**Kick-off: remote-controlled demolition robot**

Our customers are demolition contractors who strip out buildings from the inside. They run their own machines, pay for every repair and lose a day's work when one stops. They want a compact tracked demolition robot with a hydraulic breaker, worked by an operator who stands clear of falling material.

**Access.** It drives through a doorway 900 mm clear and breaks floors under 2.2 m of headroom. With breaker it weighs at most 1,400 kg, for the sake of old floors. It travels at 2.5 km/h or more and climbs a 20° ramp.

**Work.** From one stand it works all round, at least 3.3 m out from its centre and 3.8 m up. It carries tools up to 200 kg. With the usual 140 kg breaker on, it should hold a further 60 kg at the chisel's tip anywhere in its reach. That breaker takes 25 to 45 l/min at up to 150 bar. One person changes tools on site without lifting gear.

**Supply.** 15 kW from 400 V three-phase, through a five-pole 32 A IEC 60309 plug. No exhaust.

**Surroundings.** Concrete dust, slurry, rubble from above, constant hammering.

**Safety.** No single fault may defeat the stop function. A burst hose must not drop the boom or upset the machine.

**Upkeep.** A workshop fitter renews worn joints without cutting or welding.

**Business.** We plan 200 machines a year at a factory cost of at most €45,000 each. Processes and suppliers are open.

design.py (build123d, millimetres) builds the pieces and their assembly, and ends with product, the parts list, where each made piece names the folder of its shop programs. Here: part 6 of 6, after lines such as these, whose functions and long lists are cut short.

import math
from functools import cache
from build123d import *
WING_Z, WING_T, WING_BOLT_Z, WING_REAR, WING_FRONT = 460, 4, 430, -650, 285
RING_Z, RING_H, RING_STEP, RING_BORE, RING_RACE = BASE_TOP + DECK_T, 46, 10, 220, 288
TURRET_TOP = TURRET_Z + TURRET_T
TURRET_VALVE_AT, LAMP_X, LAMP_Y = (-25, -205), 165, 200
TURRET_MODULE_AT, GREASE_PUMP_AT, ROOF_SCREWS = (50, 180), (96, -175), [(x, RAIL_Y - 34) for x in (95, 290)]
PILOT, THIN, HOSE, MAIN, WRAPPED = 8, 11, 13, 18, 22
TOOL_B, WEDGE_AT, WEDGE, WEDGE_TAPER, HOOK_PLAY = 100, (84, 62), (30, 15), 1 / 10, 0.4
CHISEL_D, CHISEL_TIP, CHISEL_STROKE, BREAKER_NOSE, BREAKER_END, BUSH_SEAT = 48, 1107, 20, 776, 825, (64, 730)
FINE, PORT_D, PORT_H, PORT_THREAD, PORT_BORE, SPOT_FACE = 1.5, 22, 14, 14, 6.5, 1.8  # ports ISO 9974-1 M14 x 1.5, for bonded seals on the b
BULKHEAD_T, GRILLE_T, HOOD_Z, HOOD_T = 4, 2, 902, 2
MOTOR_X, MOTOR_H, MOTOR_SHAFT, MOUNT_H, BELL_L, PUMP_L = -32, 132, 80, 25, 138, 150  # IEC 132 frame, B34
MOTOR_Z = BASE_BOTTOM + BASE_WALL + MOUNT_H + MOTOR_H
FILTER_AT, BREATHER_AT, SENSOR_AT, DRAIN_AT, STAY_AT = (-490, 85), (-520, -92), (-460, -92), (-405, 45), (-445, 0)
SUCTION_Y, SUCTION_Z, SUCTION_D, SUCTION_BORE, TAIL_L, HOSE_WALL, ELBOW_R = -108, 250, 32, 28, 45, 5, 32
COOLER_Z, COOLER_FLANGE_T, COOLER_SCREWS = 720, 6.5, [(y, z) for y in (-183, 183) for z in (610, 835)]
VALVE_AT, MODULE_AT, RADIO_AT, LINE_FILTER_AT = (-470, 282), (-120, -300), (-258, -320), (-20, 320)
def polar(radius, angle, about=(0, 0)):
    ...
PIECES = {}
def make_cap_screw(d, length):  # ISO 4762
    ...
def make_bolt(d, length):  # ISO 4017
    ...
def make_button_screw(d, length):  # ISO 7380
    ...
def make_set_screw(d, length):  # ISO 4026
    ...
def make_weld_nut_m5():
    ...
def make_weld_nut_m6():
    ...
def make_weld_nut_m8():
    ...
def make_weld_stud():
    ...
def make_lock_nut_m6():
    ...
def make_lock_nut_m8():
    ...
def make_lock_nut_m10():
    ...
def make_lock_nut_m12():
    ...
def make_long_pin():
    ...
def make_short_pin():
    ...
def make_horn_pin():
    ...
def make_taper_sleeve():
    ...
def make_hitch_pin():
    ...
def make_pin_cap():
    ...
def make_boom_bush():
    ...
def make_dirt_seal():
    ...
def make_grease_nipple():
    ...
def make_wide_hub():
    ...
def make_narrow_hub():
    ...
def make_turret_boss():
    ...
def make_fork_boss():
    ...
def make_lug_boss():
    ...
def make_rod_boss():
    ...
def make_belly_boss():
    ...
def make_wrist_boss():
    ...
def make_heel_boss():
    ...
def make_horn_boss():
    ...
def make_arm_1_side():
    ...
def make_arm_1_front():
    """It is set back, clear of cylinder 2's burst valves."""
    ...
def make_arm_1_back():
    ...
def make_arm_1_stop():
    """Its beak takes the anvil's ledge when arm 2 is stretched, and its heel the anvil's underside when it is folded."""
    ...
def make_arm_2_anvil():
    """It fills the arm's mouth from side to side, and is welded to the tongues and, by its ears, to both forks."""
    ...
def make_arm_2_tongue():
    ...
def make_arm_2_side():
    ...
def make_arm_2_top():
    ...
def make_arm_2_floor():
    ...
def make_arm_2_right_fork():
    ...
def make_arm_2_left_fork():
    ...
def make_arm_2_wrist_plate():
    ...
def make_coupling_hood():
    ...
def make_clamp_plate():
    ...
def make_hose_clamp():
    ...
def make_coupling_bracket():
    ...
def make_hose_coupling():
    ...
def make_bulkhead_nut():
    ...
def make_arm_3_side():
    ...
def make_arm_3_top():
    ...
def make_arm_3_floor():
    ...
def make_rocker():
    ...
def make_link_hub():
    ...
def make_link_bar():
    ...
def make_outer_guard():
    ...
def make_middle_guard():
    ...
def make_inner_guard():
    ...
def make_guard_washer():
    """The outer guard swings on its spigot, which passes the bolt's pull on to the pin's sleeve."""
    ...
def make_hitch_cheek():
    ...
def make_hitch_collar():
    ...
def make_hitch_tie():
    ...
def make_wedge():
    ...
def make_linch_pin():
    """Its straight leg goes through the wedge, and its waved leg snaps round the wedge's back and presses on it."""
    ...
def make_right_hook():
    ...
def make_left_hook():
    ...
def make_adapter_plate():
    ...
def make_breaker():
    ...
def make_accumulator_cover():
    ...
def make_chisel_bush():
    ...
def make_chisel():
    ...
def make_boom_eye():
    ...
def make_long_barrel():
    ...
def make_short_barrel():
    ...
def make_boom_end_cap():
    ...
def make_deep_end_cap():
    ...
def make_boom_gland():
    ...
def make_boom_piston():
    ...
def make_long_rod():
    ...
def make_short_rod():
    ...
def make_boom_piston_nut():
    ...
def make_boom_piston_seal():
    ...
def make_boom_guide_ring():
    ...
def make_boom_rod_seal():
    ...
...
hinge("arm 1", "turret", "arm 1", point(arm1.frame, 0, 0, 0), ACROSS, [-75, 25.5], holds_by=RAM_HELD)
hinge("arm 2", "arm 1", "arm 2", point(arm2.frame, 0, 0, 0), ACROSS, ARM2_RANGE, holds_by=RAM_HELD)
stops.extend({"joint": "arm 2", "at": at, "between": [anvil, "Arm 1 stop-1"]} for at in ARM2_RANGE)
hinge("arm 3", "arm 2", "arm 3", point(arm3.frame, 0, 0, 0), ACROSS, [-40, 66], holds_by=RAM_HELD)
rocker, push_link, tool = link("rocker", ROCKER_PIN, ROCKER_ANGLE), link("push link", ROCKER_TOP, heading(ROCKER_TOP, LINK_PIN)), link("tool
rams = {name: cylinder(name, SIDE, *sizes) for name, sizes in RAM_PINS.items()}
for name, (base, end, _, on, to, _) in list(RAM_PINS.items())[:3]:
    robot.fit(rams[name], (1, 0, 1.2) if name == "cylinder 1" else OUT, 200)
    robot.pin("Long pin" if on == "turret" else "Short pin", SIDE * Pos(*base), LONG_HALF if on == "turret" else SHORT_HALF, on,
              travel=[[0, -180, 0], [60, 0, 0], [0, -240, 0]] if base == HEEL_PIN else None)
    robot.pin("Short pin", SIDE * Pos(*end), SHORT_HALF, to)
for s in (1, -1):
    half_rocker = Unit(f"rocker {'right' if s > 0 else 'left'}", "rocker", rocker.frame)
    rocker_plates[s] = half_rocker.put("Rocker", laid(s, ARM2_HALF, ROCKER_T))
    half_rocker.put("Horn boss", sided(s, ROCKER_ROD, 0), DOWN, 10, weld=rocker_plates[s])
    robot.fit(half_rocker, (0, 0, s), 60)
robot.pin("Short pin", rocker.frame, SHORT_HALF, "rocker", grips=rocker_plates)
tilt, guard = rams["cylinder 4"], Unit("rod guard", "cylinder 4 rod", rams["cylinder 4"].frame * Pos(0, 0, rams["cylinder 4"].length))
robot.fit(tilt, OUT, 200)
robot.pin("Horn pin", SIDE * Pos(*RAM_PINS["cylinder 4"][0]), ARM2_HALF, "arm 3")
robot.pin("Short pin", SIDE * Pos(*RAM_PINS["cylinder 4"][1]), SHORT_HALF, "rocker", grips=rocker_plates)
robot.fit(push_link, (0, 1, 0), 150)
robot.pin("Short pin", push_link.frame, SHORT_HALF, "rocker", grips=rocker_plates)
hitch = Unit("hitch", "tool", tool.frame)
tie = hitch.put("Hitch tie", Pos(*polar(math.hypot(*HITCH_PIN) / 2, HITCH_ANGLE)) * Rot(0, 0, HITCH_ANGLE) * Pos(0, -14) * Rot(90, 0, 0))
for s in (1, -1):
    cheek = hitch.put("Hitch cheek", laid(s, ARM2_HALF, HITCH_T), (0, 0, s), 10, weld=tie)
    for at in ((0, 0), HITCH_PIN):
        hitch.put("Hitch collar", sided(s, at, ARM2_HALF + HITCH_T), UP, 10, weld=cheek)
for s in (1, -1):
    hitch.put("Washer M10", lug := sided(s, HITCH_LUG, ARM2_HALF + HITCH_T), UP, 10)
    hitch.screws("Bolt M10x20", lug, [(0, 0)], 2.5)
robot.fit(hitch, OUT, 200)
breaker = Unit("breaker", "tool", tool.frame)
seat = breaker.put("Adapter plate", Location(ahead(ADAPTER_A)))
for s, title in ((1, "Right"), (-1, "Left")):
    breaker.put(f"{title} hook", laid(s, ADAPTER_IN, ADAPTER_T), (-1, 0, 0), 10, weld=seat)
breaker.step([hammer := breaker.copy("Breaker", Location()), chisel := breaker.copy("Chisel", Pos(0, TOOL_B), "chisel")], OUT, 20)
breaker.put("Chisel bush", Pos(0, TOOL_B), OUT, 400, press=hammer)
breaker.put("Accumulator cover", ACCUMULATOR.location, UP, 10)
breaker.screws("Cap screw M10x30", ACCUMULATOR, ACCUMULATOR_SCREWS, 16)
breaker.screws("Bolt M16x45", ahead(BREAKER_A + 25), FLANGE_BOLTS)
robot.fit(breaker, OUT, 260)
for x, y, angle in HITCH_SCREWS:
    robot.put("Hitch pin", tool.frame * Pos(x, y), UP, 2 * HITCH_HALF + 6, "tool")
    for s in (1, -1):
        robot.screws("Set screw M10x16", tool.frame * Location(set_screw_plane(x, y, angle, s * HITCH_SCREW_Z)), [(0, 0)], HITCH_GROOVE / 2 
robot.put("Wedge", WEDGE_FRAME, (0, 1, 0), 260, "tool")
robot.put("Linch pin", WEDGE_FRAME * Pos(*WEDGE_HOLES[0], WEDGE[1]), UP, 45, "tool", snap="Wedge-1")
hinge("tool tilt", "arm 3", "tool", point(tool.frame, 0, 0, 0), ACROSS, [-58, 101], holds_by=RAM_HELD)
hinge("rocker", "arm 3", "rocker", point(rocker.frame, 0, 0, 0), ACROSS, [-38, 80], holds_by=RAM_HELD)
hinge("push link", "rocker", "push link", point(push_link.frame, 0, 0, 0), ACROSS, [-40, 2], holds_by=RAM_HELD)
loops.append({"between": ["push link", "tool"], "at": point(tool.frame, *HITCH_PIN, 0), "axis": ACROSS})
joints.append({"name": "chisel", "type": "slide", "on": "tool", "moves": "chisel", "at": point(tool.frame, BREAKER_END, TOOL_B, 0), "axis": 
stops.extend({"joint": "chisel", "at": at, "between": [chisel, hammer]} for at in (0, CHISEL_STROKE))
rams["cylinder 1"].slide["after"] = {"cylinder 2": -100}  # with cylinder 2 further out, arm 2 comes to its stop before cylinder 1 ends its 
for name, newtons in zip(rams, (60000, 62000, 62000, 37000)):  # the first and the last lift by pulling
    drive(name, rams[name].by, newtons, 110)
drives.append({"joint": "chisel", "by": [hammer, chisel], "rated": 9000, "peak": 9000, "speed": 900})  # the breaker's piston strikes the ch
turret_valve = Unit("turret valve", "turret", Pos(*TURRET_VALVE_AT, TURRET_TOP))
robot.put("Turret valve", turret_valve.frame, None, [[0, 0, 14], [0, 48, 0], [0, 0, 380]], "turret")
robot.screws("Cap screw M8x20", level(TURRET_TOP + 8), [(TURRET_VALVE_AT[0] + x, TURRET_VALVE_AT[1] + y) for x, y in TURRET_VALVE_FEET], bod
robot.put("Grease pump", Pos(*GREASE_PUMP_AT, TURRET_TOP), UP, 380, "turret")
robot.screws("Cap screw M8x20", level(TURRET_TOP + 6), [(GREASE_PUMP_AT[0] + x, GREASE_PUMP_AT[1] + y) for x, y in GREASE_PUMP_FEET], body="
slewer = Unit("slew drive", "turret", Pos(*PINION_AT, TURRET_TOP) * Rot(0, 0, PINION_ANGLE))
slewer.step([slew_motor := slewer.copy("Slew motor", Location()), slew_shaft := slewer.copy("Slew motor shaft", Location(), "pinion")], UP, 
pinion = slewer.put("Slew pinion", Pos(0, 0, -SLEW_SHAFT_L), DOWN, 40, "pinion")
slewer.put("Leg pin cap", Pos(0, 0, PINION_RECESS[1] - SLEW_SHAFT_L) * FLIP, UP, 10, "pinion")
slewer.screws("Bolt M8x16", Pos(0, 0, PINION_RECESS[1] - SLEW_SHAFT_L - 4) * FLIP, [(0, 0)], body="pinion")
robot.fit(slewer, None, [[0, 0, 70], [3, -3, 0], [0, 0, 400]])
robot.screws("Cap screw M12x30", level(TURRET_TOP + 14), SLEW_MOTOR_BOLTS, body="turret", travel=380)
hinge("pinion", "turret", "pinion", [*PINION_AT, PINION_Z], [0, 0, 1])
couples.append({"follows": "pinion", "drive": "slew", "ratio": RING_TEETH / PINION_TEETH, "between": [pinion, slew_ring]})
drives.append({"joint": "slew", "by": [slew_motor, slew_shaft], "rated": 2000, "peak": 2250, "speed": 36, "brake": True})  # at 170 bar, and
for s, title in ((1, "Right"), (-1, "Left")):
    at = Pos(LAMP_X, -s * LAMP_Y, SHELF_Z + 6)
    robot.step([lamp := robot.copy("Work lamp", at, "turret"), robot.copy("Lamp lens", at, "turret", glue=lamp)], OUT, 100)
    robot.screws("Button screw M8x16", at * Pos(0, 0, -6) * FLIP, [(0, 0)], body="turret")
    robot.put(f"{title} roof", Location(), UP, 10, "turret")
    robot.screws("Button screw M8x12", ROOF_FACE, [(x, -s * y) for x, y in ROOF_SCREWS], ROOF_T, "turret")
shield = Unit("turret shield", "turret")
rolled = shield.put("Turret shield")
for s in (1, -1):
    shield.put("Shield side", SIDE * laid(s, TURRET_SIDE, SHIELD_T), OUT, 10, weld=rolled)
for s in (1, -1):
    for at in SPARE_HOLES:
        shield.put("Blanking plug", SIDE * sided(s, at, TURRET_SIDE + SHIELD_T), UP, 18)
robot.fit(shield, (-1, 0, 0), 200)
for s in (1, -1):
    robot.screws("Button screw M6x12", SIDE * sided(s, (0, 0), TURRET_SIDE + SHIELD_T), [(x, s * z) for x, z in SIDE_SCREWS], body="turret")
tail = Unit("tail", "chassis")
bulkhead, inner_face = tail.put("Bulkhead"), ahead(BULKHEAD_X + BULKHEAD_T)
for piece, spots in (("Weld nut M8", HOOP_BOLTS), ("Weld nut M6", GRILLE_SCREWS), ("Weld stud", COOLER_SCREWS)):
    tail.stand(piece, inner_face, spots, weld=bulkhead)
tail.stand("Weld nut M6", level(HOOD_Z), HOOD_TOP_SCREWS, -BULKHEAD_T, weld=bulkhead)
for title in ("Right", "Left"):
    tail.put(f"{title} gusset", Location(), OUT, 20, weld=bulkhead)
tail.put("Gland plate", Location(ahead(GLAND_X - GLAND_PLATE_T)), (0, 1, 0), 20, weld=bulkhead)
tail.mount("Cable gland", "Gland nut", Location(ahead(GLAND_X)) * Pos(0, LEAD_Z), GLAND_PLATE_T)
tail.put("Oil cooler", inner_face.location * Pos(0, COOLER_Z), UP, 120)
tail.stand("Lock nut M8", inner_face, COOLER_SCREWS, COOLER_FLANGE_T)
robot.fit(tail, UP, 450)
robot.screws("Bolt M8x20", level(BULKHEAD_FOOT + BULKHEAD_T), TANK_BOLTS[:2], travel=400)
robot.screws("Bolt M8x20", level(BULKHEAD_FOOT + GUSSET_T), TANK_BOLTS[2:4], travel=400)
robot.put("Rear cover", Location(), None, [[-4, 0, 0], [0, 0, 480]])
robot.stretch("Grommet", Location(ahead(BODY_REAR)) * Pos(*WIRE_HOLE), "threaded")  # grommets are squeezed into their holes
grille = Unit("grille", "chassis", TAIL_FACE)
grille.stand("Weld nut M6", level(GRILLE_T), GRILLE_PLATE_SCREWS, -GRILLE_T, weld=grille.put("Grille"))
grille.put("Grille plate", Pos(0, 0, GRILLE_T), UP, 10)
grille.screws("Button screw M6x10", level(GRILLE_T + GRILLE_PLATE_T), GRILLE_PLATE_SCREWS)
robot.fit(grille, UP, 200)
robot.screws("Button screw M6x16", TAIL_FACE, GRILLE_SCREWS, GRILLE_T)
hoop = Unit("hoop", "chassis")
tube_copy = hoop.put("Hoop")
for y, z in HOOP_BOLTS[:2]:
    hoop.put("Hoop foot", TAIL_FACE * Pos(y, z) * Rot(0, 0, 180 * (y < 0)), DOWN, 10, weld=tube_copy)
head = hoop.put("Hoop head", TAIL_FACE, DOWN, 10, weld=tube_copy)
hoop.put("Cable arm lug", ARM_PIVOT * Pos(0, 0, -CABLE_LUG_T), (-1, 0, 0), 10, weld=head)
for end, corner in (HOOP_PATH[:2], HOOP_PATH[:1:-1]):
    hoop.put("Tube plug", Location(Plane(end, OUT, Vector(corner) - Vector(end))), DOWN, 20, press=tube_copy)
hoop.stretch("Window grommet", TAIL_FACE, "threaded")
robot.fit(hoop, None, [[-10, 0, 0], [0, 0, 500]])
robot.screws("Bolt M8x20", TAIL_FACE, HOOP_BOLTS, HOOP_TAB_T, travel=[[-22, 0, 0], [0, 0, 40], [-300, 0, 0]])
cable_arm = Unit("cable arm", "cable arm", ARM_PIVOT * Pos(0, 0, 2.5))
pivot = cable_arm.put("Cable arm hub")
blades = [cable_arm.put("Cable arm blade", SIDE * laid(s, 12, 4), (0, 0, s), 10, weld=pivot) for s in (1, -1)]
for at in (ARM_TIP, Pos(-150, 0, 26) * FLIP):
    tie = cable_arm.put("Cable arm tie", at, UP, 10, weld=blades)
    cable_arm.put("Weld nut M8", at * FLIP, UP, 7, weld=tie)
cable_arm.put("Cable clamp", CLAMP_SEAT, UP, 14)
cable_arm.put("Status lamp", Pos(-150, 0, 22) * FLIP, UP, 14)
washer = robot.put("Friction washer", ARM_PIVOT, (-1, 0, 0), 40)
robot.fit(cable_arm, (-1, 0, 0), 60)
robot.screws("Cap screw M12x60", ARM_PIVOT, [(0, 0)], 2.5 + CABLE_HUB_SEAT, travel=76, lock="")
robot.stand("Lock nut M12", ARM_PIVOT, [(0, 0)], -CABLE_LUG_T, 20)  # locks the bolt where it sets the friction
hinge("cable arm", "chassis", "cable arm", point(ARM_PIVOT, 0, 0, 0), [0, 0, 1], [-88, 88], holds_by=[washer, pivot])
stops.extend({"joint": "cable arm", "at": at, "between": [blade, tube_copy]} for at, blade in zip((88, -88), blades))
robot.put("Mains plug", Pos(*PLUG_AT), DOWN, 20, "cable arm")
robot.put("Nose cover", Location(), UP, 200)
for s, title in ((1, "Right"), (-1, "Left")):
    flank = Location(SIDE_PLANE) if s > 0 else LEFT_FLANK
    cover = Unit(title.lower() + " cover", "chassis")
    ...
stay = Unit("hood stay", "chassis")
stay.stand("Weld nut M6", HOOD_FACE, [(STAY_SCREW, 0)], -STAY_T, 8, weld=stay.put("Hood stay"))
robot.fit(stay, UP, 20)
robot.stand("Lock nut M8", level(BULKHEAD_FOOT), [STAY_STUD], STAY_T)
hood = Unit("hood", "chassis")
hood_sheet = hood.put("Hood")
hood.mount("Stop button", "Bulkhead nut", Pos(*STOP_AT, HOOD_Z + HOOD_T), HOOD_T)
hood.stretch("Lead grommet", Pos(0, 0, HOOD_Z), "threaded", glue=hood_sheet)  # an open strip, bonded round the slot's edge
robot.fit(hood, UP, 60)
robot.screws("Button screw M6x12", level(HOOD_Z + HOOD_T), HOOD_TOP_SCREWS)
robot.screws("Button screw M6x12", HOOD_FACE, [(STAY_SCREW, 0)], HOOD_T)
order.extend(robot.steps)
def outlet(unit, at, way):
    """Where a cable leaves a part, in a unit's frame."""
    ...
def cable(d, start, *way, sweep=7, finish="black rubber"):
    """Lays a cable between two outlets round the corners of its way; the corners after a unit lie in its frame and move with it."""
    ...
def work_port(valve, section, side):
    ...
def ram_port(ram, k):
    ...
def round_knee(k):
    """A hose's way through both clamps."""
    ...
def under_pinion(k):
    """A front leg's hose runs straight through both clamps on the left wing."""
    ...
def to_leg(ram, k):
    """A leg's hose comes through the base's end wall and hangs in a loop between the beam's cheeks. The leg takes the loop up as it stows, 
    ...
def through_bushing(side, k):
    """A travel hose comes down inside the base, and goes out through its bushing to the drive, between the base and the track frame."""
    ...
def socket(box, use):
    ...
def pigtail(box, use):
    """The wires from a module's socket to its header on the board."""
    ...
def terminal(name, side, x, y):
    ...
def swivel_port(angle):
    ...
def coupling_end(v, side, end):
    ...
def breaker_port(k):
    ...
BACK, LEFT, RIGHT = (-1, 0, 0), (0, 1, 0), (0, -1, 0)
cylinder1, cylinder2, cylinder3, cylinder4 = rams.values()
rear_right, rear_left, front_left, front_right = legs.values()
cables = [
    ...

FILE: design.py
    cable(6, terminal("Circuit breaker", 1, 16, -228), (-545, -225, 640), (-505, -235, 645), terminal("Power supply", 1, -20, -250)),  # power supply in
    cable(16, outlet(robot, (GEAR_AT["Soft starter"][0] + GEAR_SIZE["Soft starter"][0] / 2, *END_GLANDS[0]), OUT), (-225, -256, 600), (-190, -262, 540),
          (-152, -235, 492), (-148, -112, 492), (20, -123, 495), (138, -135, 500), outlet(robot, (MOTOR_X + 240, -50, MOTOR_Z + 145), RIGHT)),  # motor
    cable(5, terminal("Contactor", 1, 14, -275), (-494, -281, 649), terminal("Power supply", 1, -15, -285)),  # contactor coil, to the terminals of the next cable
    cable(10, terminal("Power supply", 1, 5, -285), (-425, -312, 668), (-370, -322, 672), (-230, -322, 672), (-120, -326, 680), socket(chassis_module, "supply")),  # 24 V and contactor coil
    cable(12, socket(chassis_module, "valve"), (-179, -293, 684), (-294, -134, 641), (-313, -74, 628), (-352, 180, 589),
          outlet(robot, (-356, VALVE_AT[1] - 32, 550), (0, -0.8, 0.6))),  # chassis valve's solenoids and dump valve
    cable(10, socket(chassis_module, "bus"), (0, -329, 659), (51, -326, 567), (-7, -250, 504), (-145, -231, 512), (-151, -128, 505), (-62, -112, 519),
          swivel_port(235)),  # slip ring: 24 V, CAN and the stop loop
    cable(7, socket(chassis_module, "stop"), (-225, -325, 645), outlet(robot, (RADIO_AT[0], RADIO_AT[1] + 2, WING_Z + 100), UP)),  # radio, stop loop and status lamp
    cable(6, outlet(robot, (RADIO_AT[0], RADIO_AT[1] + 24, WING_Z + 100), UP), (-270, -260, 685), (-345, -150, 730), (-520, -75, 835), (-570, STOP_AT[1], 872),
          outlet(robot, (STOP_AT[0] + 11, STOP_AT[1], HOOD_Z - 28), OUT)),  # stop loop and status lamp
    cable(6, outlet(robot, (STOP_AT[0], STOP_AT[1] + 11, HOOD_Z - 28), LEFT), (-645, 100, 875), (-745, 100, 875), (-785, 100, 945), cable_arm, (-70, 50, 75), (-55, 35, 10),
          outlet(cable_arm, (-114, 0, 12), OUT)),  # status lamp
    cable(8, socket(chassis_module, "fan"), (-150, -300, 665), (-255, -265, 660), (-305, -170, 655), (-440, -40, 690), (-520, -25, 700),
          outlet(robot, (BULKHEAD_X + BULKHEAD_T + 118, -25, COOLER_Z - 20), OUT)),  # fan and oil sensor
    cable(6, outlet(robot, (BULKHEAD_X + BULKHEAD_T + 118, -25, COOLER_Z - 38), OUT), (-490, -50, 670),
          outlet(tank_cover, (*SENSOR_AT, PORT_H + 30), UP)),  # oil sensor
    cable(10, outlet(turret, (0, 0, RING_Z + 156), UP), (-3, 34, 805), (-13, 147, 869), (-15, 169, 868), socket(turret_module, "bus")),  # turret module
    cable(12, socket(turret_module, "valve"), (40, 160, 850), (-169, 119, 830), (-221, 89, 720), (-228, -60, 690), (-205, -150, 700), (-160, -220, 720),
          outlet(turret_valve, (-58, -20, VALVE_SECTIONS[1]), BACK)),  # turret valve's solenoids and pressure sensors
    cable(6, socket(turret_module, "fan"), (60, 204, 885), outlet(turret, (LAMP_X - 37, LAMP_Y, SHELF_Z + 78), BACK)),  # left lamp
    cable(6, socket(turret_module, "stop"), (76, 190, 856), (-126, 123, 846), (-225, 52, 804), (-236, -64, 759), (-187, -180, 746), (-103, -255, 784), (10, -254, 863),
          (87, -208, 892), outlet(turret, (LAMP_X - 37, -LAMP_Y, SHELF_Z + 78), BACK)),  # right lamp
    cable(6, socket(turret_module, "supply"), (-22, 143, 830), (-192, 123, 815), (-228, 84, 691), (-238, -60, 658), (-199, -197, 660), (-111, -272, 665), (90, -267, 667),
          outlet(turret, (GREASE_PUMP_AT[0], GREASE_PUMP_AT[1] - 36, TURRET_TOP + 34), RIGHT)),  # grease pump
    cable(MAIN, outlet(robot, (-300, 40, MOTOR_Z), LEFT), (-269, 106, 440), (-201, 84, 490), (-150, 131, 489), (-143, 217, 480), (-83, 218, 492),
          outlet(robot, (LINE_FILTER_AT[0], LINE_FILTER_AT[1] - 36, WING_Z + 44), RIGHT)),  # pump to filter
    cable(MAIN, outlet(robot, (LINE_FILTER_AT[0] - 38, LINE_FILTER_AT[1], WING_Z + 44), BACK), (-190, 308, 500), outlet(chassis_valve, (18, -15, VALVE_L), UP)),  # filter to valve
    cable(MAIN, outlet(chassis_valve, (18, 22, VALVE_L), UP), (-178, 273, 521), (-157, 200, 504), (-139, 125, 504), swivel_port(140)),  # pressure to the swivel
    cable(MAIN, swivel_port(180), (-230, 40, 520), (-225, 130, 500), (-224, 215, 499), outlet(chassis_valve, (-14, 0, VALVE_L), UP)),  # return from the swivel
    cable(MAIN, outlet(chassis_valve, (0, 45, 14), LEFT), (-640, 280, 700), outlet(robot, (-660, 170, 800), LEFT)),  # valve to cooler
    cable(MAIN, outlet(robot, (BULKHEAD_X + BULKHEAD_T + 62, FILTER_AT[1] + 30, BULKHEAD_FOOT + 51), OUT),
          outlet(robot, (*polar(38, 180, FILTER_AT), BULKHEAD_FOOT + 51), BACK)),  # cooler to tank
    cable(THIN, work_port(chassis_valve, 0, -1), (-640, 237, 615), (-681, 250, 590), (-681, 235, 499), (-681, 98, 501), *to_leg(rear_right, 0)),  # rear right leg
    cable(THIN, work_port(chassis_valve, 0, 1), (-640, 327, 615), (-681, 295, 590), (-681, 255, 481), (-677, 98, 483), *to_leg(rear_right, 1)),  # rear right leg
    cable(THIN, work_port(chassis_valve, 1, -1), (-641, 223, 631), (-698, 249, 591), (-696, 236, 499), (-695, 104, 495), *to_leg(rear_left, 0)),  # rear left leg
    cable(THIN, work_port(chassis_valve, 1, 1), (-643, 310, 632), (-698, 300, 589), (-696, 259, 481), (-699, 102, 479), *to_leg(rear_left, 1)),  # rear left leg
    cable(THIN, work_port(chassis_valve, 2, -1), (-457, 271, 636), (-378, 274, 648), (-280, 266, 644), *under_pinion(0), (250, 225, 521), (299, 196, 510),
          (350, 112, 492), *to_leg(front_left, 0)),  # front left leg
    cable(THIN, work_port(chassis_valve, 2, 1), (-448, 297, 639), (-336, 299, 647), (-280, 292, 642), *under_pinion(1), (233, 248, 514), (312, 200, 494),
          (362, 100, 468), *to_leg(front_left, 1)),  # front left leg
    cable(THIN, work_port(chassis_valve, 3, -1), (-424, 266, 628), (-342, 262, 640), (-285, 257, 633), *under_pinion(2), (273, 204, 505), (295, 187, 500),
          (332, 108, 494), *to_leg(front_right, 0)),  # front right leg
    cable(THIN, work_port(chassis_valve, 3, 1), (-421, 296, 628), (-337, 292, 633), (-280, 287, 620), *under_pinion(3), (236, 224, 494), (294, 182, 484),
          (308, 159, 487), *to_leg(front_right, 1)),  # front right leg
    cable(HOSE, work_port(chassis_valve, 4, -1), (-374, 203, 615), (-349, 94, 583), (-350, -101, 590), *through_bushing(-1, 0)),  # right track
    cable(HOSE, work_port(chassis_valve, 5, -1), (-299, 201, 613), (-350, 104, 574), *through_bushing(1, 0)),  # left track
    cable(HOSE, work_port(chassis_valve, 4, 1), (-350, 200, 630), (-304, 95, 609), (-330, -80, 570), *through_bushing(-1, 1)),  # right track
    cable(HOSE, work_port(chassis_valve, 5, 1), (-280, 200, 635), (-340, 80, 560), *through_bushing(1, 1)),  # left track
    cable(MAIN, outlet(turret, (-14, -SWIVEL_FLATS / 2, TURRET_TOP + 24), RIGHT), outlet(turret_valve, (0, 45, 22), LEFT)),  # swivel to turret valve
    cable(MAIN, outlet(turret, (7, -SWIVEL_FLATS / 2, TURRET_TOP + 24), RIGHT), outlet(turret_valve, (22, 45, 22), LEFT)),  # swivel to turret valve
    cable(PILOT, outlet(turret, (-18, -SWIVEL_FLATS / 2, TURRET_TOP + 40), RIGHT), outlet(turret_valve, (-20, 45, 20), LEFT)),  # load signal
    cable(PILOT, swivel_port(100), (-28, 99, 523), (-131, 135, 486), (-144, 219, 517), (-186, 254, 534), outlet(chassis_valve, (-18, 32, VALVE_L), UP)),  # load signal
    cable(PILOT, outlet(chassis_valve, (-18, -30, VALVE_L), UP), (-245, 240, 482), (-255, 110, 486), outlet(robot, (MOTOR_X - BELL_L - 60, 22, MOTOR_Z + 78), LEFT)),  # load signal
    cable(THIN, outlet(robot, (-300, 0, MOTOR_Z + 66), UP), (-305, 35, 530),
          outlet(robot, (DRAIN_AT[0] + ELBOW_L, DRAIN_AT[1], BULKHEAD_FOOT + PORT_H + ELBOW_H), OUT)),  # pump case drain
    cable(THIN, work_port(turret_valve, 0, -1), (-38, -78, 659), (-60, 13, 660), (-16, 68, 642), (-28, 98, 688), outlet(slewer, (-70, 12, 85), BACK)),  # slew
    cable(THIN, work_port(turret_valve, 0, 1), (-36, -77, 697), (-63, 5, 685), (-30, 57, 680), (-15, 95, 692), outlet(slewer, (-70, -12, 110), BACK)),  # slew
    cable(THIN, work_port(turret_valve, 1, -1), (-21, -93, 713), (55, -91, 671), (76, -75, 657), (165, -2, 648), (212, 11, 673), ram_port(cylinder2, 0)),  # cylinder 2
    cable(THIN, work_port(turret_valve, 1, 1), (12, -93, 709), (82, -102, 662), (230, -4, 719), (237, -76, 775), cylinder2, (-101, -18, 138), ram_port(cylinder2, 1)),  # cylinder 2
    cable(THIN, work_port(turret_valve, 2, -1), (-135, -103, 792), (-163, -107, 772), (-189, -54, 701), ram_port(cylinder1, 0)),  # cylinder 1
    cable(THIN, work_port(turret_valve, 2, 1), (-25, -87, 796), (-64, -75, 804), cylinder1, (-49, 13, 51), (-51, -9, 71), ram_port(cylinder1, 1)),  # cylinder 1
    cable(THIN, work_port(turret_valve, 3, -1), (34, -112, 776), (58, -119, 689), (59, -27, 688), (58, 117, 684), (109, 121, 763), *round_knee(0),
          (461, 24, -50), (536, 10, -20), (672, 17, -14), (663, -46, 3), ram_port(cylinder3, 0)),  # cylinder 3
    cable(THIN, work_port(turret_valve, 3, 1), (63, -103, 771), (68, -116, 700), (71, -44, 684), (81, 123, 689), (179, 116, 757), *round_knee(4),
          (504, -12, -103), (550, 1, -42), (619, -18, -1), (667, -46, 18), (755, -78, 7), ram_port(cylinder3, 1)),  # cylinder 3
    cable(THIN, work_port(turret_valve, 4, -1), (42, -121, 791), (65, -129, 677), (65, -36, 674), (73, 137, 675), (133, 144, 761), *round_knee(2),
          (469, -5, -67), (567, 12, -30), (685, -10, -41), (785, -24, 50), (905, -24, -53), (1013, -26, 29), arm3, (-90, 12, 3), ram_port(cylinder4, 0)),  # cylinder 4
    cable(THIN, work_port(turret_valve, 4, 1), (64, -118, 799), (90, -127, 686), (84, -40, 671), (80, 129, 674), (132, 127, 760), *round_knee(1),
          (450, 22, -69), (627, 27, -6), (711, 18, 61), (831, 18, -61), (950, 15, 57), (1057, 33, -19),
          arm3, (-59, 44, 30), (18, 76, 32), (153, 94, 18), ram_port(cylinder4, 1)),  # cylinder 4
    cable(THIN, outlet(turret, (*GREASE_PUMP_AT, TURRET_TOP + 168), UP), (102, -89, 847), (98, -112, 692), (80, -52, 688), (107, 110, 696), (128, 109, 749), *round_knee(3),
          (432, -3, -58), (543, -1, 58), (595, -17, 86), coupling_end(1, 1, -1)),  # grease
    cable(MAIN, work_port(turret_valve, 5, 1), (122, -92, 928), (142, -156, 753), (124, -125, 697), (133, 128, 677), (160, 170, 736), *round_knee(6),
          (434, 7, -98), (530, 18, 84), coupling_end(0, 1, -1)),  # breaker pressure
    cable(MAIN, work_port(turret_valve, 5, -1), (104, -71, 893), (136, -118, 777), (99, -117, 679), (110, 183, 682), (120, 159, 778), *round_knee(5),
          (494, 77, -112), coupling_end(0, -1, -1)),  # breaker return
    cable(WRAPPED, coupling_end(0, 1, 1), arm3, (45, -36, 90), (193, -123, 95), (408, -346, 105), (659, -345, 123), tool, (116, -116, 159), (80, 44, 190),
          breaker_port(0), sweep=20),  # breaker pressure loop
    cable(MAIN, coupling_end(1, 1, 1), arm3, (20, -125, 126), (183, -218, 211), (475, -417, 280), (695, -317, 297), tool, (128, -123, 206), (120, -12, 259),
          breaker_port(1), sweep=20),  # grease loop
    cable(WRAPPED, coupling_end(0, -1, 1), arm3, (84, -47, -95), (215, -195, -97), (362, -395, -105), (635, -380, -125), tool, (96, -116, -160), (67, 53, -190),
          breaker_port(2), sweep=20),  # breaker return loop
    cable(5, outlet(robot, point(Pos(*RADIO_AT, WING_Z), *RADIO_SOCKET), UP), (-262, -346, 713), outlet(robot, point(ANTENNA, 13, 0, 13), OUT)),  # antenna
]
cables += [pigtail(box, use) for box in (chassis_module, turret_module) for use in MODULE_SOCKETS]


if __name__ == "__main__":
    assembly = Compound(children=[
        *[place * make_base() for place in places["Base"]],  # Base
        *[place * make_motor_stator() for place in places["Motor stator"]],  # Motor stator
        *[place * make_motor_rotor() for place in places["Motor rotor"]],  # Motor rotor
        *[place * make_fan_baffle() for place in places["Fan baffle"]],  # Fan baffle
        *[place * make_shaft_coupling() for place in places["Shaft coupling"]],  # Shaft coupling
        *[place * make_bell_housing() for place in places["Bell housing"]],  # Bell housing
        *[place * make_pump() for place in places["Pump"]],  # Pump
        *[place * make_pump_shaft() for place in places["Pump shaft"]],  # Pump shaft
        *[place * make_suction_elbow() for place in places["Suction elbow"]],  # Suction elbow
        *[place * make_motor_mount() for place in places["Motor mount"]],  # Motor mount
        *[place * make_lock_nut_m10() for place in places["Lock nut M10"]],  # Lock nut M10
        *[place * make_tank_bottom() for place in places["Tank bottom"]],  # Tank bottom
        *[place * make_tank_back() for place in places["Tank back"]],  # Tank back
        *[place * make_tank_side() for place in places["Tank side"]],  # Tank side
        *[place * make_tank_baffle() for place in places["Tank baffle"]],  # Tank baffle
        *[place * make_suction_stub() for place in places["Suction stub"]],  # Suction stub
        *[place * make_port_boss() for place in places["Port boss"]],  # Port boss
        *[place * make_tank_lid() for place in places["Tank lid"]],  # Tank lid
        *[place * make_weld_stud() for place in places["Weld stud"]],  # Weld stud
        *[place * make_drain_plug() for place in places["Drain plug"]],  # Drain plug
        *[place * make_return_filter() for place in places["Return filter"]],  # Return filter
        *[place * make_lock_nut_m8() for place in places["Lock nut M8"]],  # Lock nut M8
        *[place * make_tank_gasket() for place in places["Tank gasket"]],  # Tank gasket
        *[place * make_tank_cover() for place in places["Tank cover"]],  # Tank cover
        *[place * make_breather_neck() for place in places["Breather neck"]],  # Breather neck
        *[place * make_breather() for place in places["Breather"]],  # Breather
        *[place * make_oil_sensor() for place in places["Oil sensor"]],  # Oil sensor
        *[place * make_hose_elbow() for place in places["Hose elbow"]],  # Hose elbow
        *[place * make_suction_hose() for place in places["Suction hose"]],  # Suction hose
        *[place * make_hose_clip() for place in places["Hose clip"]],  # Hose clip
        *[place * make_hose_bushing() for place in places["Hose bushing"]],  # Hose bushing
        *[place * make_right_wing() for place in places["Right wing"]],  # Right wing
        *[place * make_weld_nut_m6() for place in places["Weld nut M6"]],  # Weld nut M6
        *[place * make_left_wing() for place in places["Left wing"]],  # Left wing
        *[place * make_wing_clamp() for place in places["Wing clamp"]],  # Wing clamp
        *[place * make_weld_nut_m8() for place in places["Weld nut M8"]],  # Weld nut M8
        *[place * make_chassis_valve() for place in places["Chassis valve"]],  # Chassis valve
        *[place * make_module_housing() for place in places["Module housing"]],  # Module housing
        *[place * make_control_board() for place in places["Control board"]],  # Control board
        *[place * make_module_socket() for place in places["Module socket"]],  # Module socket
        *[place * make_valve_socket() for place in places["Valve socket"]],  # Valve socket
        *[place * make_module_gasket() for place in places["Module gasket"]],  # Module gasket
        *[place * make_module_lid() for place in places["Module lid"]],  # Module lid
        *[place * make_radio_receiver() for place in places["Radio receiver"]],  # Radio receiver
        *[place * make_antenna() for place in places["Antenna"]],  # Antenna
        *[place * make_line_filter() for place in places["Line filter"]],  # Line filter
        *[place * make_cabinet() for place in places["Cabinet"]],  # Cabinet
        *[place * make_cabinet_rear_end() for place in places["Cabinet rear end"]],  # Cabinet rear end
        *[place * make_weld_nut_m5() for place in places["Weld nut M5"]],  # Weld nut M5
        *[place * make_cabinet_front_end() for place in places["Cabinet front end"]],  # Cabinet front end
        *[place * make_earth_lug() for place in places["Earth lug"]],  # Earth lug
        *[place * make_cable_gland() for place in places["Cable gland"]],  # Cable gland
        *[place * make_gland_nut() for place in places["Gland nut"]],  # Gland nut
        *[place * make_isolator() for place in places["Isolator"]],  # Isolator
        *[place * make_isolator_block() for place in places["Isolator block"]],  # Isolator block
        *[place * make_circuit_breaker() for place in places["Circuit breaker"]],  # Circuit breaker
        *[place * make_contactor() for place in places["Contactor"]],  # Contactor
        *[place * make_power_supply() for place in places["Power supply"]],  # Power supply

        *[place * make_soft_starter() for place in places["Soft starter"]],  # Soft starter
        *[place * make_cabinet_door() for place in places["Cabinet door"]],  # Cabinet door
        *[place * make_door_gasket() for place in places["Door gasket"]],  # Door gasket
        *[place * make_track_frame_inner() for place in places["Track frame inner"]],  # Track frame inner
        *[place * make_track_spacer() for place in places["Track spacer"]],  # Track spacer
        *[place * make_washer_m16() for place in places["Washer M16"]],  # Washer M16
        *[place * make_track_frame_top() for place in places["Track frame top"]],  # Track frame top
        *[place * make_track_frame_sole() for place in places["Track frame sole"]],  # Track frame sole
        *[place * make_track_frame_wall() for place in places["Track frame wall"]],  # Track frame wall
        *[place * make_track_frame_outer() for place in places["Track frame outer"]],  # Track frame outer
        *[place * make_cover_post() for place in places["Cover post"]],  # Cover post
        *[place * make_idler_fork_yoke() for place in places["Idler fork yoke"]],  # Idler fork yoke
        *[place * make_idler_fork_blade() for place in places["Idler fork blade"]],  # Idler fork blade
        *[place * make_track_tensioner() for place in places["Track tensioner"]],  # Track tensioner
        *[place * make_idler() for place in places["Idler"]],  # Idler
        *[place * make_idler_axle() for place in places["Idler axle"]],  # Idler axle
        *[place * make_idler_outer_ring() for place in places["Idler outer ring"]],  # Idler outer ring
        *[place * make_idler_inner_ring() for place in places["Idler inner ring"]],  # Idler inner ring
        *[place * make_idler_collar() for place in places["Idler collar"]],  # Idler collar
        *[place * make_nut_m16() for place in places["Nut M16"]],  # Nut M16
        *[place * make_roller() for place in places["Roller"]],  # Roller
        *[place * make_roller_axle() for place in places["Roller axle"]],  # Roller axle
        *[place * make_bearing_outer_ring() for place in places["Bearing outer ring"]],  # Bearing outer ring
        *[place * make_bearing_inner_ring() for place in places["Bearing inner ring"]],  # Bearing inner ring
        *[place * make_roller_collar() for place in places["Roller collar"]],  # Roller collar
        *[place * make_wheel_drive_case() for place in places["Wheel drive case"]],  # Wheel drive case
        *[place * make_wheel_drive_drum() for place in places["Wheel drive drum"]],  # Wheel drive drum
        *[place * make_sprocket() for place in places["Sprocket"]],  # Sprocket
        *[place * make_track() for place in places["Track"]],  # Track
        *[place * make_track_cover() for place in places["Track cover"]],  # Track cover
        *[place * make_track_hatch() for place in places["Track hatch"]],  # Track hatch
        *[place * make_rear_beam_inner() for place in places["Rear beam inner"]],  # Rear beam inner
        *[place * make_rear_beam_outer() for place in places["Rear beam outer"]],  # Rear beam outer
        *[place * make_beam_cap() for place in places["Beam cap"]],  # Beam cap
        *[place * make_beam_spacer() for place in places["Beam spacer"]],  # Beam spacer
        *[place * make_washer_m20() for place in places["Washer M20"]],  # Washer M20
        *[place * make_beam_hub() for place in places["Beam hub"]],  # Beam hub
        *[place * make_beam_boss() for place in places["Beam boss"]],  # Beam boss
        *[place * make_leg_bush() for place in places["Leg bush"]],  # Leg bush
        *[place * make_grease_nipple() for place in places["Grease nipple"]],  # Grease nipple
        *[place * make_rear_beam_lid() for place in places["Rear beam lid"]],  # Rear beam lid
        *[place * make_leg_barrel() for place in places["Leg barrel"]],  # Leg barrel
        *[place * make_leg_end_cap() for place in places["Leg end cap"]],  # Leg end cap
        *[place * make_leg_eye() for place in places["Leg eye"]],  # Leg eye
        *[place * make_leg_saddle() for place in places["Leg saddle"]],  # Leg saddle
        *[place * make_leg_u_bolt() for place in places["Leg U-bolt"]],  # Leg U-bolt
        *[place * make_lock_nut_m6() for place in places["Lock nut M6"]],  # Lock nut M6
        *[place * make_leg_rod() for place in places["Leg rod"]],  # Leg rod
        *[place * make_leg_gland() for place in places["Leg gland"]],  # Leg gland
        *[place * make_leg_rod_seal() for place in places["Leg rod seal"]],  # Leg rod seal
        *[place * make_leg_rod_guide() for place in places["Leg rod guide"]],  # Leg rod guide
        *[place * make_leg_back_up_ring() for place in places["Leg back-up ring"]],  # Leg back-up ring
        *[place * make_leg_wiper() for place in places["Leg wiper"]],  # Leg wiper
        *[place * make_leg_o_ring() for place in places["Leg O-ring"]],  # Leg O-ring
        *[place * make_leg_stud_ring() for place in places["Leg stud ring"]],  # Leg stud ring
        *[place * make_leg_piston() for place in places["Leg piston"]],  # Leg piston
        *[place * make_leg_piston_seal() for place in places["Leg piston seal"]],  # Leg piston seal
        *[place * make_leg_guide_ring() for place in places["Leg guide ring"]],  # Leg guide ring
        *[place * make_leg_piston_nut() for place in places["Leg piston nut"]],  # Leg piston nut
        *[place * make_burst_valve() for place in places["Burst valve"]],  # Burst valve
        *[place * make_beam_pin() for place in places["Beam pin"]],  # Beam pin
        *[place * make_leg_taper_sleeve() for place in places["Leg taper sleeve"]],  # Leg taper sleeve
        *[place * make_leg_pin_cap() for place in places["Leg pin cap"]],  # Leg pin cap
        *[place * make_leg_belly() for place in places["Leg belly"]],  # Leg belly
        *[place * make_leg_side() for place in places["Leg side"]],  # Leg side
        *[place * make_leg_back() for place in places["Leg back"]],  # Leg back
        *[place * make_foot_hub() for place in places["Foot hub"]],  # Foot hub
        *[place * make_leg_pivot_boss() for place in places["Leg pivot boss"]],  # Leg pivot boss
        *[place * make_leg_rod_boss() for place in places["Leg rod boss"]],  # Leg rod boss
        *[place * make_foot_bush() for place in places["Foot bush"]],  # Foot bush
        *[place * make_foot_shoe() for place in places["Foot shoe"]],  # Foot shoe
        *[place * make_foot_lug() for place in places["Foot lug"]],  # Foot lug
        *[place * make_foot_pad() for place in places["Foot pad"]],  # Foot pad
        *[place * make_pad_sleeve() for place in places["Pad sleeve"]],  # Pad sleeve
        *[place * make_foot_pin() for place in places["Foot pin"]],  # Foot pin
        *[place * make_leg_pivot_pin() for place in places["Leg pivot pin"]],  # Leg pivot pin
        *[place * make_leg_shield() for place in places["Leg shield"]],  # Leg shield
        *[place * make_front_beam_inner() for place in places["Front beam inner"]],  # Front beam inner
        *[place * make_front_beam_outer() for place in places["Front beam outer"]],  # Front beam outer
        *[place * make_front_beam_lid() for place in places["Front beam lid"]],  # Front beam lid
        *[place * make_slew_deck() for place in places["Slew deck"]],  # Slew deck
        *[place * make_bay_lid() for place in places["Bay lid"]],  # Bay lid
        *[place * make_dowel() for place in places["Dowel"]],  # Dowel
        *[place * make_slew_ring_outer() for place in places["Slew ring outer"]],  # Slew ring outer
        *[place * make_slew_ring_inner() for place in places["Slew ring inner"]],  # Slew ring inner
        *[place * make_swivel_housing() for place in places["Swivel housing"]],  # Swivel housing
        *[place * make_swivel_spindle() for place in places["Swivel spindle"]],  # Swivel spindle
        *[place * make_turret_plate() for place in places["Turret plate"]],  # Turret plate
        *[place * make_turret_cheek() for place in places["Turret cheek"]],  # Turret cheek
        *[place * make_turret_tie() for place in places["Turret tie"]],  # Turret tie
        *[place * make_fork_boss() for place in places["Fork boss"]],  # Fork boss
        *[place * make_turret_boss() for place in places["Turret boss"]],  # Turret boss
        *[place * make_turret_skirt() for place in places["Turret skirt"]],  # Turret skirt
        *[place * make_gear_guard() for place in places["Gear guard"]],  # Gear guard
        *[place * make_pinion_guard() for place in places["Pinion guard"]],  # Pinion guard
        *[place * make_access_plug() for place in places["Access plug"]],  # Access plug
        *[place * make_rear_cheek_grommet() for place in places["Rear cheek grommet"]],  # Rear cheek grommet
        *[place * make_front_cheek_grommet() for place in places["Front cheek grommet"]],  # Front cheek grommet
        *[place * make_roof_post() for place in places["Roof post"]],  # Roof post
        *[place * make_lamp_shelf() for place in places["Lamp shelf"]],  # Lamp shelf
        *[place * make_right_rail() for place in places["Right rail"]],  # Right rail
        *[place * make_roof_tab() for place in places["Roof tab"]],  # Roof tab
        *[place * make_left_rail() for place in places["Left rail"]],  # Left rail
        *[place * make_arm_1_side() for place in places["Arm 1 side"]],  # Arm 1 side
        *[place * make_arm_1_front() for place in places["Arm 1 front"]],  # Arm 1 front
        *[place * make_arm_1_back() for place in places["Arm 1 back"]],  # Arm 1 back
        *[place * make_arm_1_stop() for place in places["Arm 1 stop"]],  # Arm 1 stop
        *[place * make_lug_boss() for place in places["Lug boss"]],  # Lug boss
        *[place * make_wide_hub() for place in places["Wide hub"]],  # Wide hub
        *[place * make_boom_bush() for place in places["Boom bush"]],  # Boom bush
        *[place * make_dirt_seal() for place in places["Dirt seal"]],  # Dirt seal

        *[place * make_arm_3_side() for place in places["Arm 3 side"]],  # Arm 3 side
        *[place * make_arm_3_top() for place in places["Arm 3 top"]],  # Arm 3 top
        *[place * make_arm_3_floor() for place in places["Arm 3 floor"]],  # Arm 3 floor
        *[place * make_heel_boss() for place in places["Heel boss"]],  # Heel boss
        *[place * make_horn_boss() for place in places["Horn boss"]],  # Horn boss
        *[place * make_narrow_hub() for place in places["Narrow hub"]],  # Narrow hub
        *[place * make_arm_2_side() for place in places["Arm 2 side"]],  # Arm 2 side
        *[place * make_arm_2_top() for place in places["Arm 2 top"]],  # Arm 2 top
        *[place * make_arm_2_floor() for place in places["Arm 2 floor"]],  # Arm 2 floor
        *[place * make_arm_2_tongue() for place in places["Arm 2 tongue"]],  # Arm 2 tongue
        *[place * make_arm_2_anvil() for place in places["Arm 2 anvil"]],  # Arm 2 anvil
        *[place * make_belly_boss() for place in places["Belly boss"]],  # Belly boss
        *[place * make_arm_2_right_fork() for place in places["Arm 2 right fork"]],  # Arm 2 right fork
        *[place * make_arm_2_wrist_plate() for place in places["Arm 2 wrist plate"]],  # Arm 2 wrist plate
        *[place * make_rod_boss() for place in places["Rod boss"]],  # Rod boss
        *[place * make_wrist_boss() for place in places["Wrist boss"]],  # Wrist boss
        *[place * make_coupling_bracket() for place in places["Coupling bracket"]],  # Coupling bracket
        *[place * make_arm_2_left_fork() for place in places["Arm 2 left fork"]],  # Arm 2 left fork
        *[place * make_coupling_hood() for place in places["Coupling hood"]],  # Coupling hood
        *[place * make_hose_coupling() for place in places["Hose coupling"]],  # Hose coupling
        *[place * make_bulkhead_nut() for place in places["Bulkhead nut"]],  # Bulkhead nut
        *[place * make_clamp_plate() for place in places["Clamp plate"]],  # Clamp plate
        *[place * make_hose_clamp() for place in places["Hose clamp"]],  # Hose clamp
        *[place * make_long_pin() for place in places["Long pin"]],  # Long pin
        *[place * make_taper_sleeve() for place in places["Taper sleeve"]],  # Taper sleeve
        *[place * make_pin_cap() for place in places["Pin cap"]],  # Pin cap
        *[place * make_short_pin() for place in places["Short pin"]],  # Short pin
        *[place * make_lift_barrel() for place in places["Lift barrel"]],  # Lift barrel
        *[place * make_deep_end_cap() for place in places["Deep end cap"]],  # Deep end cap
        *[place * make_boom_eye() for place in places["Boom eye"]],  # Boom eye
        *[place * make_lift_rod() for place in places["Lift rod"]],  # Lift rod
        *[place * make_lift_gland() for place in places["Lift gland"]],  # Lift gland
        *[place * make_lift_rod_seal() for place in places["Lift rod seal"]],  # Lift rod seal
        *[place * make_lift_rod_guide() for place in places["Lift rod guide"]],  # Lift rod guide
        *[place * make_lift_back_up_ring() for place in places["Lift back-up ring"]],  # Lift back-up ring
        *[place * make_lift_wiper() for place in places["Lift wiper"]],  # Lift wiper
        *[place * make_lift_o_ring() for place in places["Lift O-ring"]],  # Lift O-ring
        *[place * make_boom_stud_ring() for place in places["Boom stud ring"]],  # Boom stud ring
        *[place * make_lift_piston() for place in places["Lift piston"]],  # Lift piston
        *[place * make_lift_piston_seal() for place in places["Lift piston seal"]],  # Lift piston seal
        *[place * make_lift_guide_ring() for place in places["Lift guide ring"]],  # Lift guide ring
        *[place * make_boom_piston_nut() for place in places["Boom piston nut"]],  # Boom piston nut
        *[place * make_long_barrel() for place in places["Long barrel"]],  # Long barrel
        *[place * make_boom_end_cap() for place in places["Boom end cap"]],  # Boom end cap
        *[place * make_guard_guide() for place in places["Guard guide"]],  # Guard guide
        *[place * make_barrel_guard() for place in places["Barrel guard"]],  # Barrel guard
        *[place * make_guard_band() for place in places["Guard band"]],  # Guard band
        *[place * make_long_rod() for place in places["Long rod"]],  # Long rod
        *[place * make_rod_bracket() for place in places["Rod bracket"]],  # Rod bracket
        *[place * make_boom_gland() for place in places["Boom gland"]],  # Boom gland
        *[place * make_boom_rod_seal() for place in places["Boom rod seal"]],  # Boom rod seal
        *[place * make_boom_rod_guide() for place in places["Boom rod guide"]],  # Boom rod guide
        *[place * make_boom_back_up_ring() for place in places["Boom back-up ring"]],  # Boom back-up ring
        *[place * make_boom_wiper() for place in places["Boom wiper"]],  # Boom wiper
        *[place * make_boom_o_ring() for place in places["Boom O-ring"]],  # Boom O-ring
        *[place * make_boom_piston() for place in places["Boom piston"]],  # Boom piston
        *[place * make_boom_piston_seal() for place in places["Boom piston seal"]],  # Boom piston seal
        *[place * make_boom_guide_ring() for place in places["Boom guide ring"]],  # Boom guide ring
        *[place * make_rod_guard() for place in places["Rod guard"]],  # Rod guard
        *[place * make_short_barrel() for place in places["Short barrel"]],  # Short barrel
        *[place * make_short_rod() for place in places["Short rod"]],  # Short rod
        *[place * make_boom_saddle() for place in places["Boom saddle"]],  # Boom saddle
        *[place * make_boom_u_bolt() for place in places["Boom U-bolt"]],  # Boom U-bolt
        *[place * make_rocker() for place in places["Rocker"]],  # Rocker
        *[place * make_inner_guard() for place in places["Inner guard"]],  # Inner guard
        *[place * make_middle_guard() for place in places["Middle guard"]],  # Middle guard
        *[place * make_outer_guard() for place in places["Outer guard"]],  # Outer guard
        *[place * make_horn_pin() for place in places["Horn pin"]],  # Horn pin
        *[place * make_guard_washer() for place in places["Guard washer"]],  # Guard washer
        *[place * make_link_bar() for place in places["Link bar"]],  # Link bar
        *[place * make_link_hub() for place in places["Link hub"]],  # Link hub
        *[place * make_hitch_tie() for place in places["Hitch tie"]],  # Hitch tie
        *[place * make_hitch_cheek() for place in places["Hitch cheek"]],  # Hitch cheek
        *[place * make_hitch_collar() for place in places["Hitch collar"]],  # Hitch collar
        *[place * make_washer_m10() for place in places["Washer M10"]],  # Washer M10
        *[place * make_adapter_plate() for place in places["Adapter plate"]],  # Adapter plate
        *[place * make_right_hook() for place in places["Right hook"]],  # Right hook
        *[place * make_left_hook() for place in places["Left hook"]],  # Left hook
        *[place * make_breaker() for place in places["Breaker"]],  # Breaker
        *[place * make_chisel() for place in places["Chisel"]],  # Chisel
        *[place * make_chisel_bush() for place in places["Chisel bush"]],  # Chisel bush
        *[place * make_accumulator_cover() for place in places["Accumulator cover"]],  # Accumulator cover
        *[place * make_hitch_pin() for place in places["Hitch pin"]],  # Hitch pin
        *[place * make_wedge() for place in places["Wedge"]],  # Wedge
        *[place * make_linch_pin() for place in places["Linch pin"]],  # Linch pin
        *[place * make_turret_valve() for place in places["Turret valve"]],  # Turret valve
        *[place * make_grease_pump() for place in places["Grease pump"]],  # Grease pump
        *[place * make_slew_motor() for place in places["Slew motor"]],  # Slew motor
        *[place * make_slew_motor_shaft() for place in places["Slew motor shaft"]],  # Slew motor shaft
        *[place * make_slew_pinion() for place in places["Slew pinion"]],  # Slew pinion
        *[place * make_work_lamp() for place in places["Work lamp"]],  # Work lamp
        *[place * make_lamp_lens() for place in places["Lamp lens"]],  # Lamp lens
        *[place * make_right_roof() for place in places["Right roof"]],  # Right roof
        *[place * make_left_roof() for place in places["Left roof"]],  # Left roof
        *[place * make_turret_shield() for place in places["Turret shield"]],  # Turret shield
        *[place * make_shield_side() for place in places["Shield side"]],  # Shield side
        *[place * make_blanking_plug() for place in places["Blanking plug"]],  # Blanking plug
        *[place * make_bulkhead() for place in places["Bulkhead"]],  # Bulkhead
        *[place * make_right_gusset() for place in places["Right gusset"]],  # Right gusset
        *[place * make_left_gusset() for place in places["Left gusset"]],  # Left gusset
        *[place * make_gland_plate() for place in places["Gland plate"]],  # Gland plate
        *[place * make_oil_cooler() for place in places["Oil cooler"]],  # Oil cooler
        *[place * make_rear_cover() for place in places["Rear cover"]],  # Rear cover
        *[place * make_grommet() for place in places["Grommet"]],  # Grommet
        *[place * make_grille() for place in places["Grille"]],  # Grille
        *[place * make_grille_plate() for place in places["Grille plate"]],  # Grille plate
        *[place * make_hoop() for place in places["Hoop"]],  # Hoop
        *[place * make_hoop_foot() for place in places["Hoop foot"]],  # Hoop foot
        *[place * make_hoop_head() for place in places["Hoop head"]],  # Hoop head
        *[place * make_window_grommet() for place in places["Window grommet"]],  # Window grommet
        *[place * make_cable_arm_lug() for place in places["Cable arm lug"]],  # Cable arm lug
        *[place * make_tube_plug() for place in places["Tube plug"]],  # Tube plug

        *[place * make_cable_arm_hub() for place in places["Cable arm hub"]],  # Cable arm hub
        *[place * make_cable_arm_blade() for place in places["Cable arm blade"]],  # Cable arm blade
        *[place * make_cable_arm_tie() for place in places["Cable arm tie"]],  # Cable arm tie
        *[place * make_cable_clamp() for place in places["Cable clamp"]],  # Cable clamp
        *[place * make_status_lamp() for place in places["Status lamp"]],  # Status lamp
        *[place * make_friction_washer() for place in places["Friction washer"]],  # Friction washer
        *[place * make_lock_nut_m12() for place in places["Lock nut M12"]],  # Lock nut M12
        *[place * make_mains_plug() for place in places["Mains plug"]],  # Mains plug
        *[place * make_nose_cover() for place in places["Nose cover"]],  # Nose cover
        *[place * make_right_cover() for place in places["Right cover"]],  # Right cover
        *[place * make_side_panel() for place in places["Side panel"]],  # Side panel
        *[place * make_cover_strip() for place in places["Cover strip"]],  # Cover strip
        *[place * make_hatch_insert() for place in places["Hatch insert"]],  # Hatch insert
        *[place * make_switch_hatch() for place in places["Switch hatch"]],  # Switch hatch
        *[place * make_hatch_latch() for place in places["Hatch latch"]],  # Hatch latch
        *[place * make_washer_m6() for place in places["Washer M6"]],  # Washer M6
        *[place * make_left_cover() for place in places["Left cover"]],  # Left cover
        *[place * make_hood_stay() for place in places["Hood stay"]],  # Hood stay
        *[place * make_hood() for place in places["Hood"]],  # Hood
        *[place * make_lead_grommet() for place in places["Lead grommet"]],  # Lead grommet
        *[place * make_stop_button() for place in places["Stop button"]],  # Stop button
        *[place * make_bolt(10, 20) for place in places["Bolt M10x20"]],  # Bolt M10x20
        *[place * make_bolt(10, 25) for place in places["Bolt M10x25"]],  # Bolt M10x25
        *[place * make_bolt(12, 25) for place in places["Bolt M12x25"]],  # Bolt M12x25
        *[place * make_bolt(12, 30) for place in places["Bolt M12x30"]],  # Bolt M12x30
        *[place * make_bolt(12, 35) for place in places["Bolt M12x35"]],  # Bolt M12x35
        *[place * make_bolt(12, 40) for place in places["Bolt M12x40"]],  # Bolt M12x40
        *[place * make_cap_screw(12, 60) for place in places["Cap screw M12x60"]],  # Cap screw M12x60
        *[place * make_bolt(16, 200) for place in places["Bolt M16x200"]],  # Bolt M16x200
        *[place * make_bolt(16, 45) for place in places["Bolt M16x45"]],  # Bolt M16x45
        *[place * make_bolt(20, 180) for place in places["Bolt M20x180"]],  # Bolt M20x180
        *[place * make_bolt(6, 20) for place in places["Bolt M6x20"]],  # Bolt M6x20
        *[place * make_bolt(8, 16) for place in places["Bolt M8x16"]],  # Bolt M8x16
        *[place * make_bolt(8, 20) for place in places["Bolt M8x20"]],  # Bolt M8x20
        *[place * make_bolt(8, 50) for place in places["Bolt M8x50"]],  # Bolt M8x50
        *[place * make_button_screw(5, 12) for place in places["Button screw M5x12"]],  # Button screw M5x12
        *[place * make_button_screw(5, 8) for place in places["Button screw M5x8"]],  # Button screw M5x8
        *[place * make_button_screw(6, 12) for place in places["Button screw M6x12"]],  # Button screw M6x12
        *[place * make_button_screw(6, 10) for place in places["Button screw M6x10"]],  # Button screw M6x10
        *[place * make_button_screw(6, 16) for place in places["Button screw M6x16"]],  # Button screw M6x16
        *[place * make_button_screw(6, 25) for place in places["Button screw M6x25"]],  # Button screw M6x25
        *[place * make_button_screw(8, 12) for place in places["Button screw M8x12"]],  # Button screw M8x12
        *[place * make_button_screw(8, 16) for place in places["Button screw M8x16"]],  # Button screw M8x16
        *[place * make_cap_screw(10, 25) for place in places["Cap screw M10x25"]],  # Cap screw M10x25
        *[place * make_cap_screw(10, 30) for place in places["Cap screw M10x30"]],  # Cap screw M10x30
        *[place * make_cap_screw(10, 35) for place in places["Cap screw M10x35"]],  # Cap screw M10x35
        *[place * make_cap_screw(12, 30) for place in places["Cap screw M12x30"]],  # Cap screw M12x30
        *[place * make_cap_screw(12, 50) for place in places["Cap screw M12x50"]],  # Cap screw M12x50
        *[place * make_cap_screw(3, 8) for place in places["Cap screw M3x8"]],  # Cap screw M3x8
        *[place * make_cap_screw(4, 12) for place in places["Cap screw M4x12"]],  # Cap screw M4x12
        *[place * make_cap_screw(6, 25) for place in places["Cap screw M6x25"]],  # Cap screw M6x25
        *[place * make_cap_screw(6, 110) for place in places["Cap screw M6x110"]],  # Cap screw M6x110
        *[place * make_cap_screw(8, 20) for place in places["Cap screw M8x20"]],  # Cap screw M8x20
        *[place * make_cap_screw(8, 25) for place in places["Cap screw M8x25"]],  # Cap screw M8x25
        *[place * make_set_screw(10, 16) for place in places["Set screw M10x16"]],  # Set screw M10x16
    ])

    blows = [{"move": {"chisel": at}, "seconds": 0.1} for at in (CHISEL_STROKE, 0) * 3]
    product = {
        "name": "Husqvarna DXR 140 demolition robot",
        "yearly": 200,
        "pieces": PIECES, "bodies": bodies, "joins": joins, "joints": joints, "stops": stops, "loops": loops, "couples": couples, "drives": drives,
        "cables": cables, "order": order,
        # The 200 kg that the boom is rated for, less the breaker that is drawn on it. It tips over the outer edges of its front shoes, and sideways over their pins;
        # with a 200 kg tool it just stands at full reach, only the operator limits a load on the chisel's tip: 60 kg to 3.1 m, 40 kg at 3.7 m
        "tools": [{"on": "Chisel-1", "at": point(tool.frame, CHISEL_TIP, TOOL_B, 0), "payload_kg": 60}],
        "digs": ["Chisel-1"],
        "show": [{"move": {"slew": -25, **dict(zip(rams, (103, -76, 55, -149)))}, "seconds": 1.3}, *blows,
                 {"move": {"slew": 25, **dict(zip(rams, (122, -105, -46, -47)))}, "seconds": 1.6}, *blows,
                 {"move": {rear_right.name: -60}, "seconds": 0.5},
                 {"move": dict.fromkeys(["slew", *rams, rear_right.name], 0), "seconds": 1.5}],
        "spec": {"grams": 1145000, "volts": 400, "watts": 15000,
                 "loads": [{"in": ram.by[0], "bar": 250} for ram in (cylinder1, cylinder3, rear_right)],
                 "flows": [{"of": "oil", "in": [*FILTER_AT, MOTOR_Z - 40], "out": [ELBOW_TAIL_X - ELBOW_R, SUCTION_Y + ELBOW_OUT - 7, MOTOR_Z], "bore": 25}]},
    }
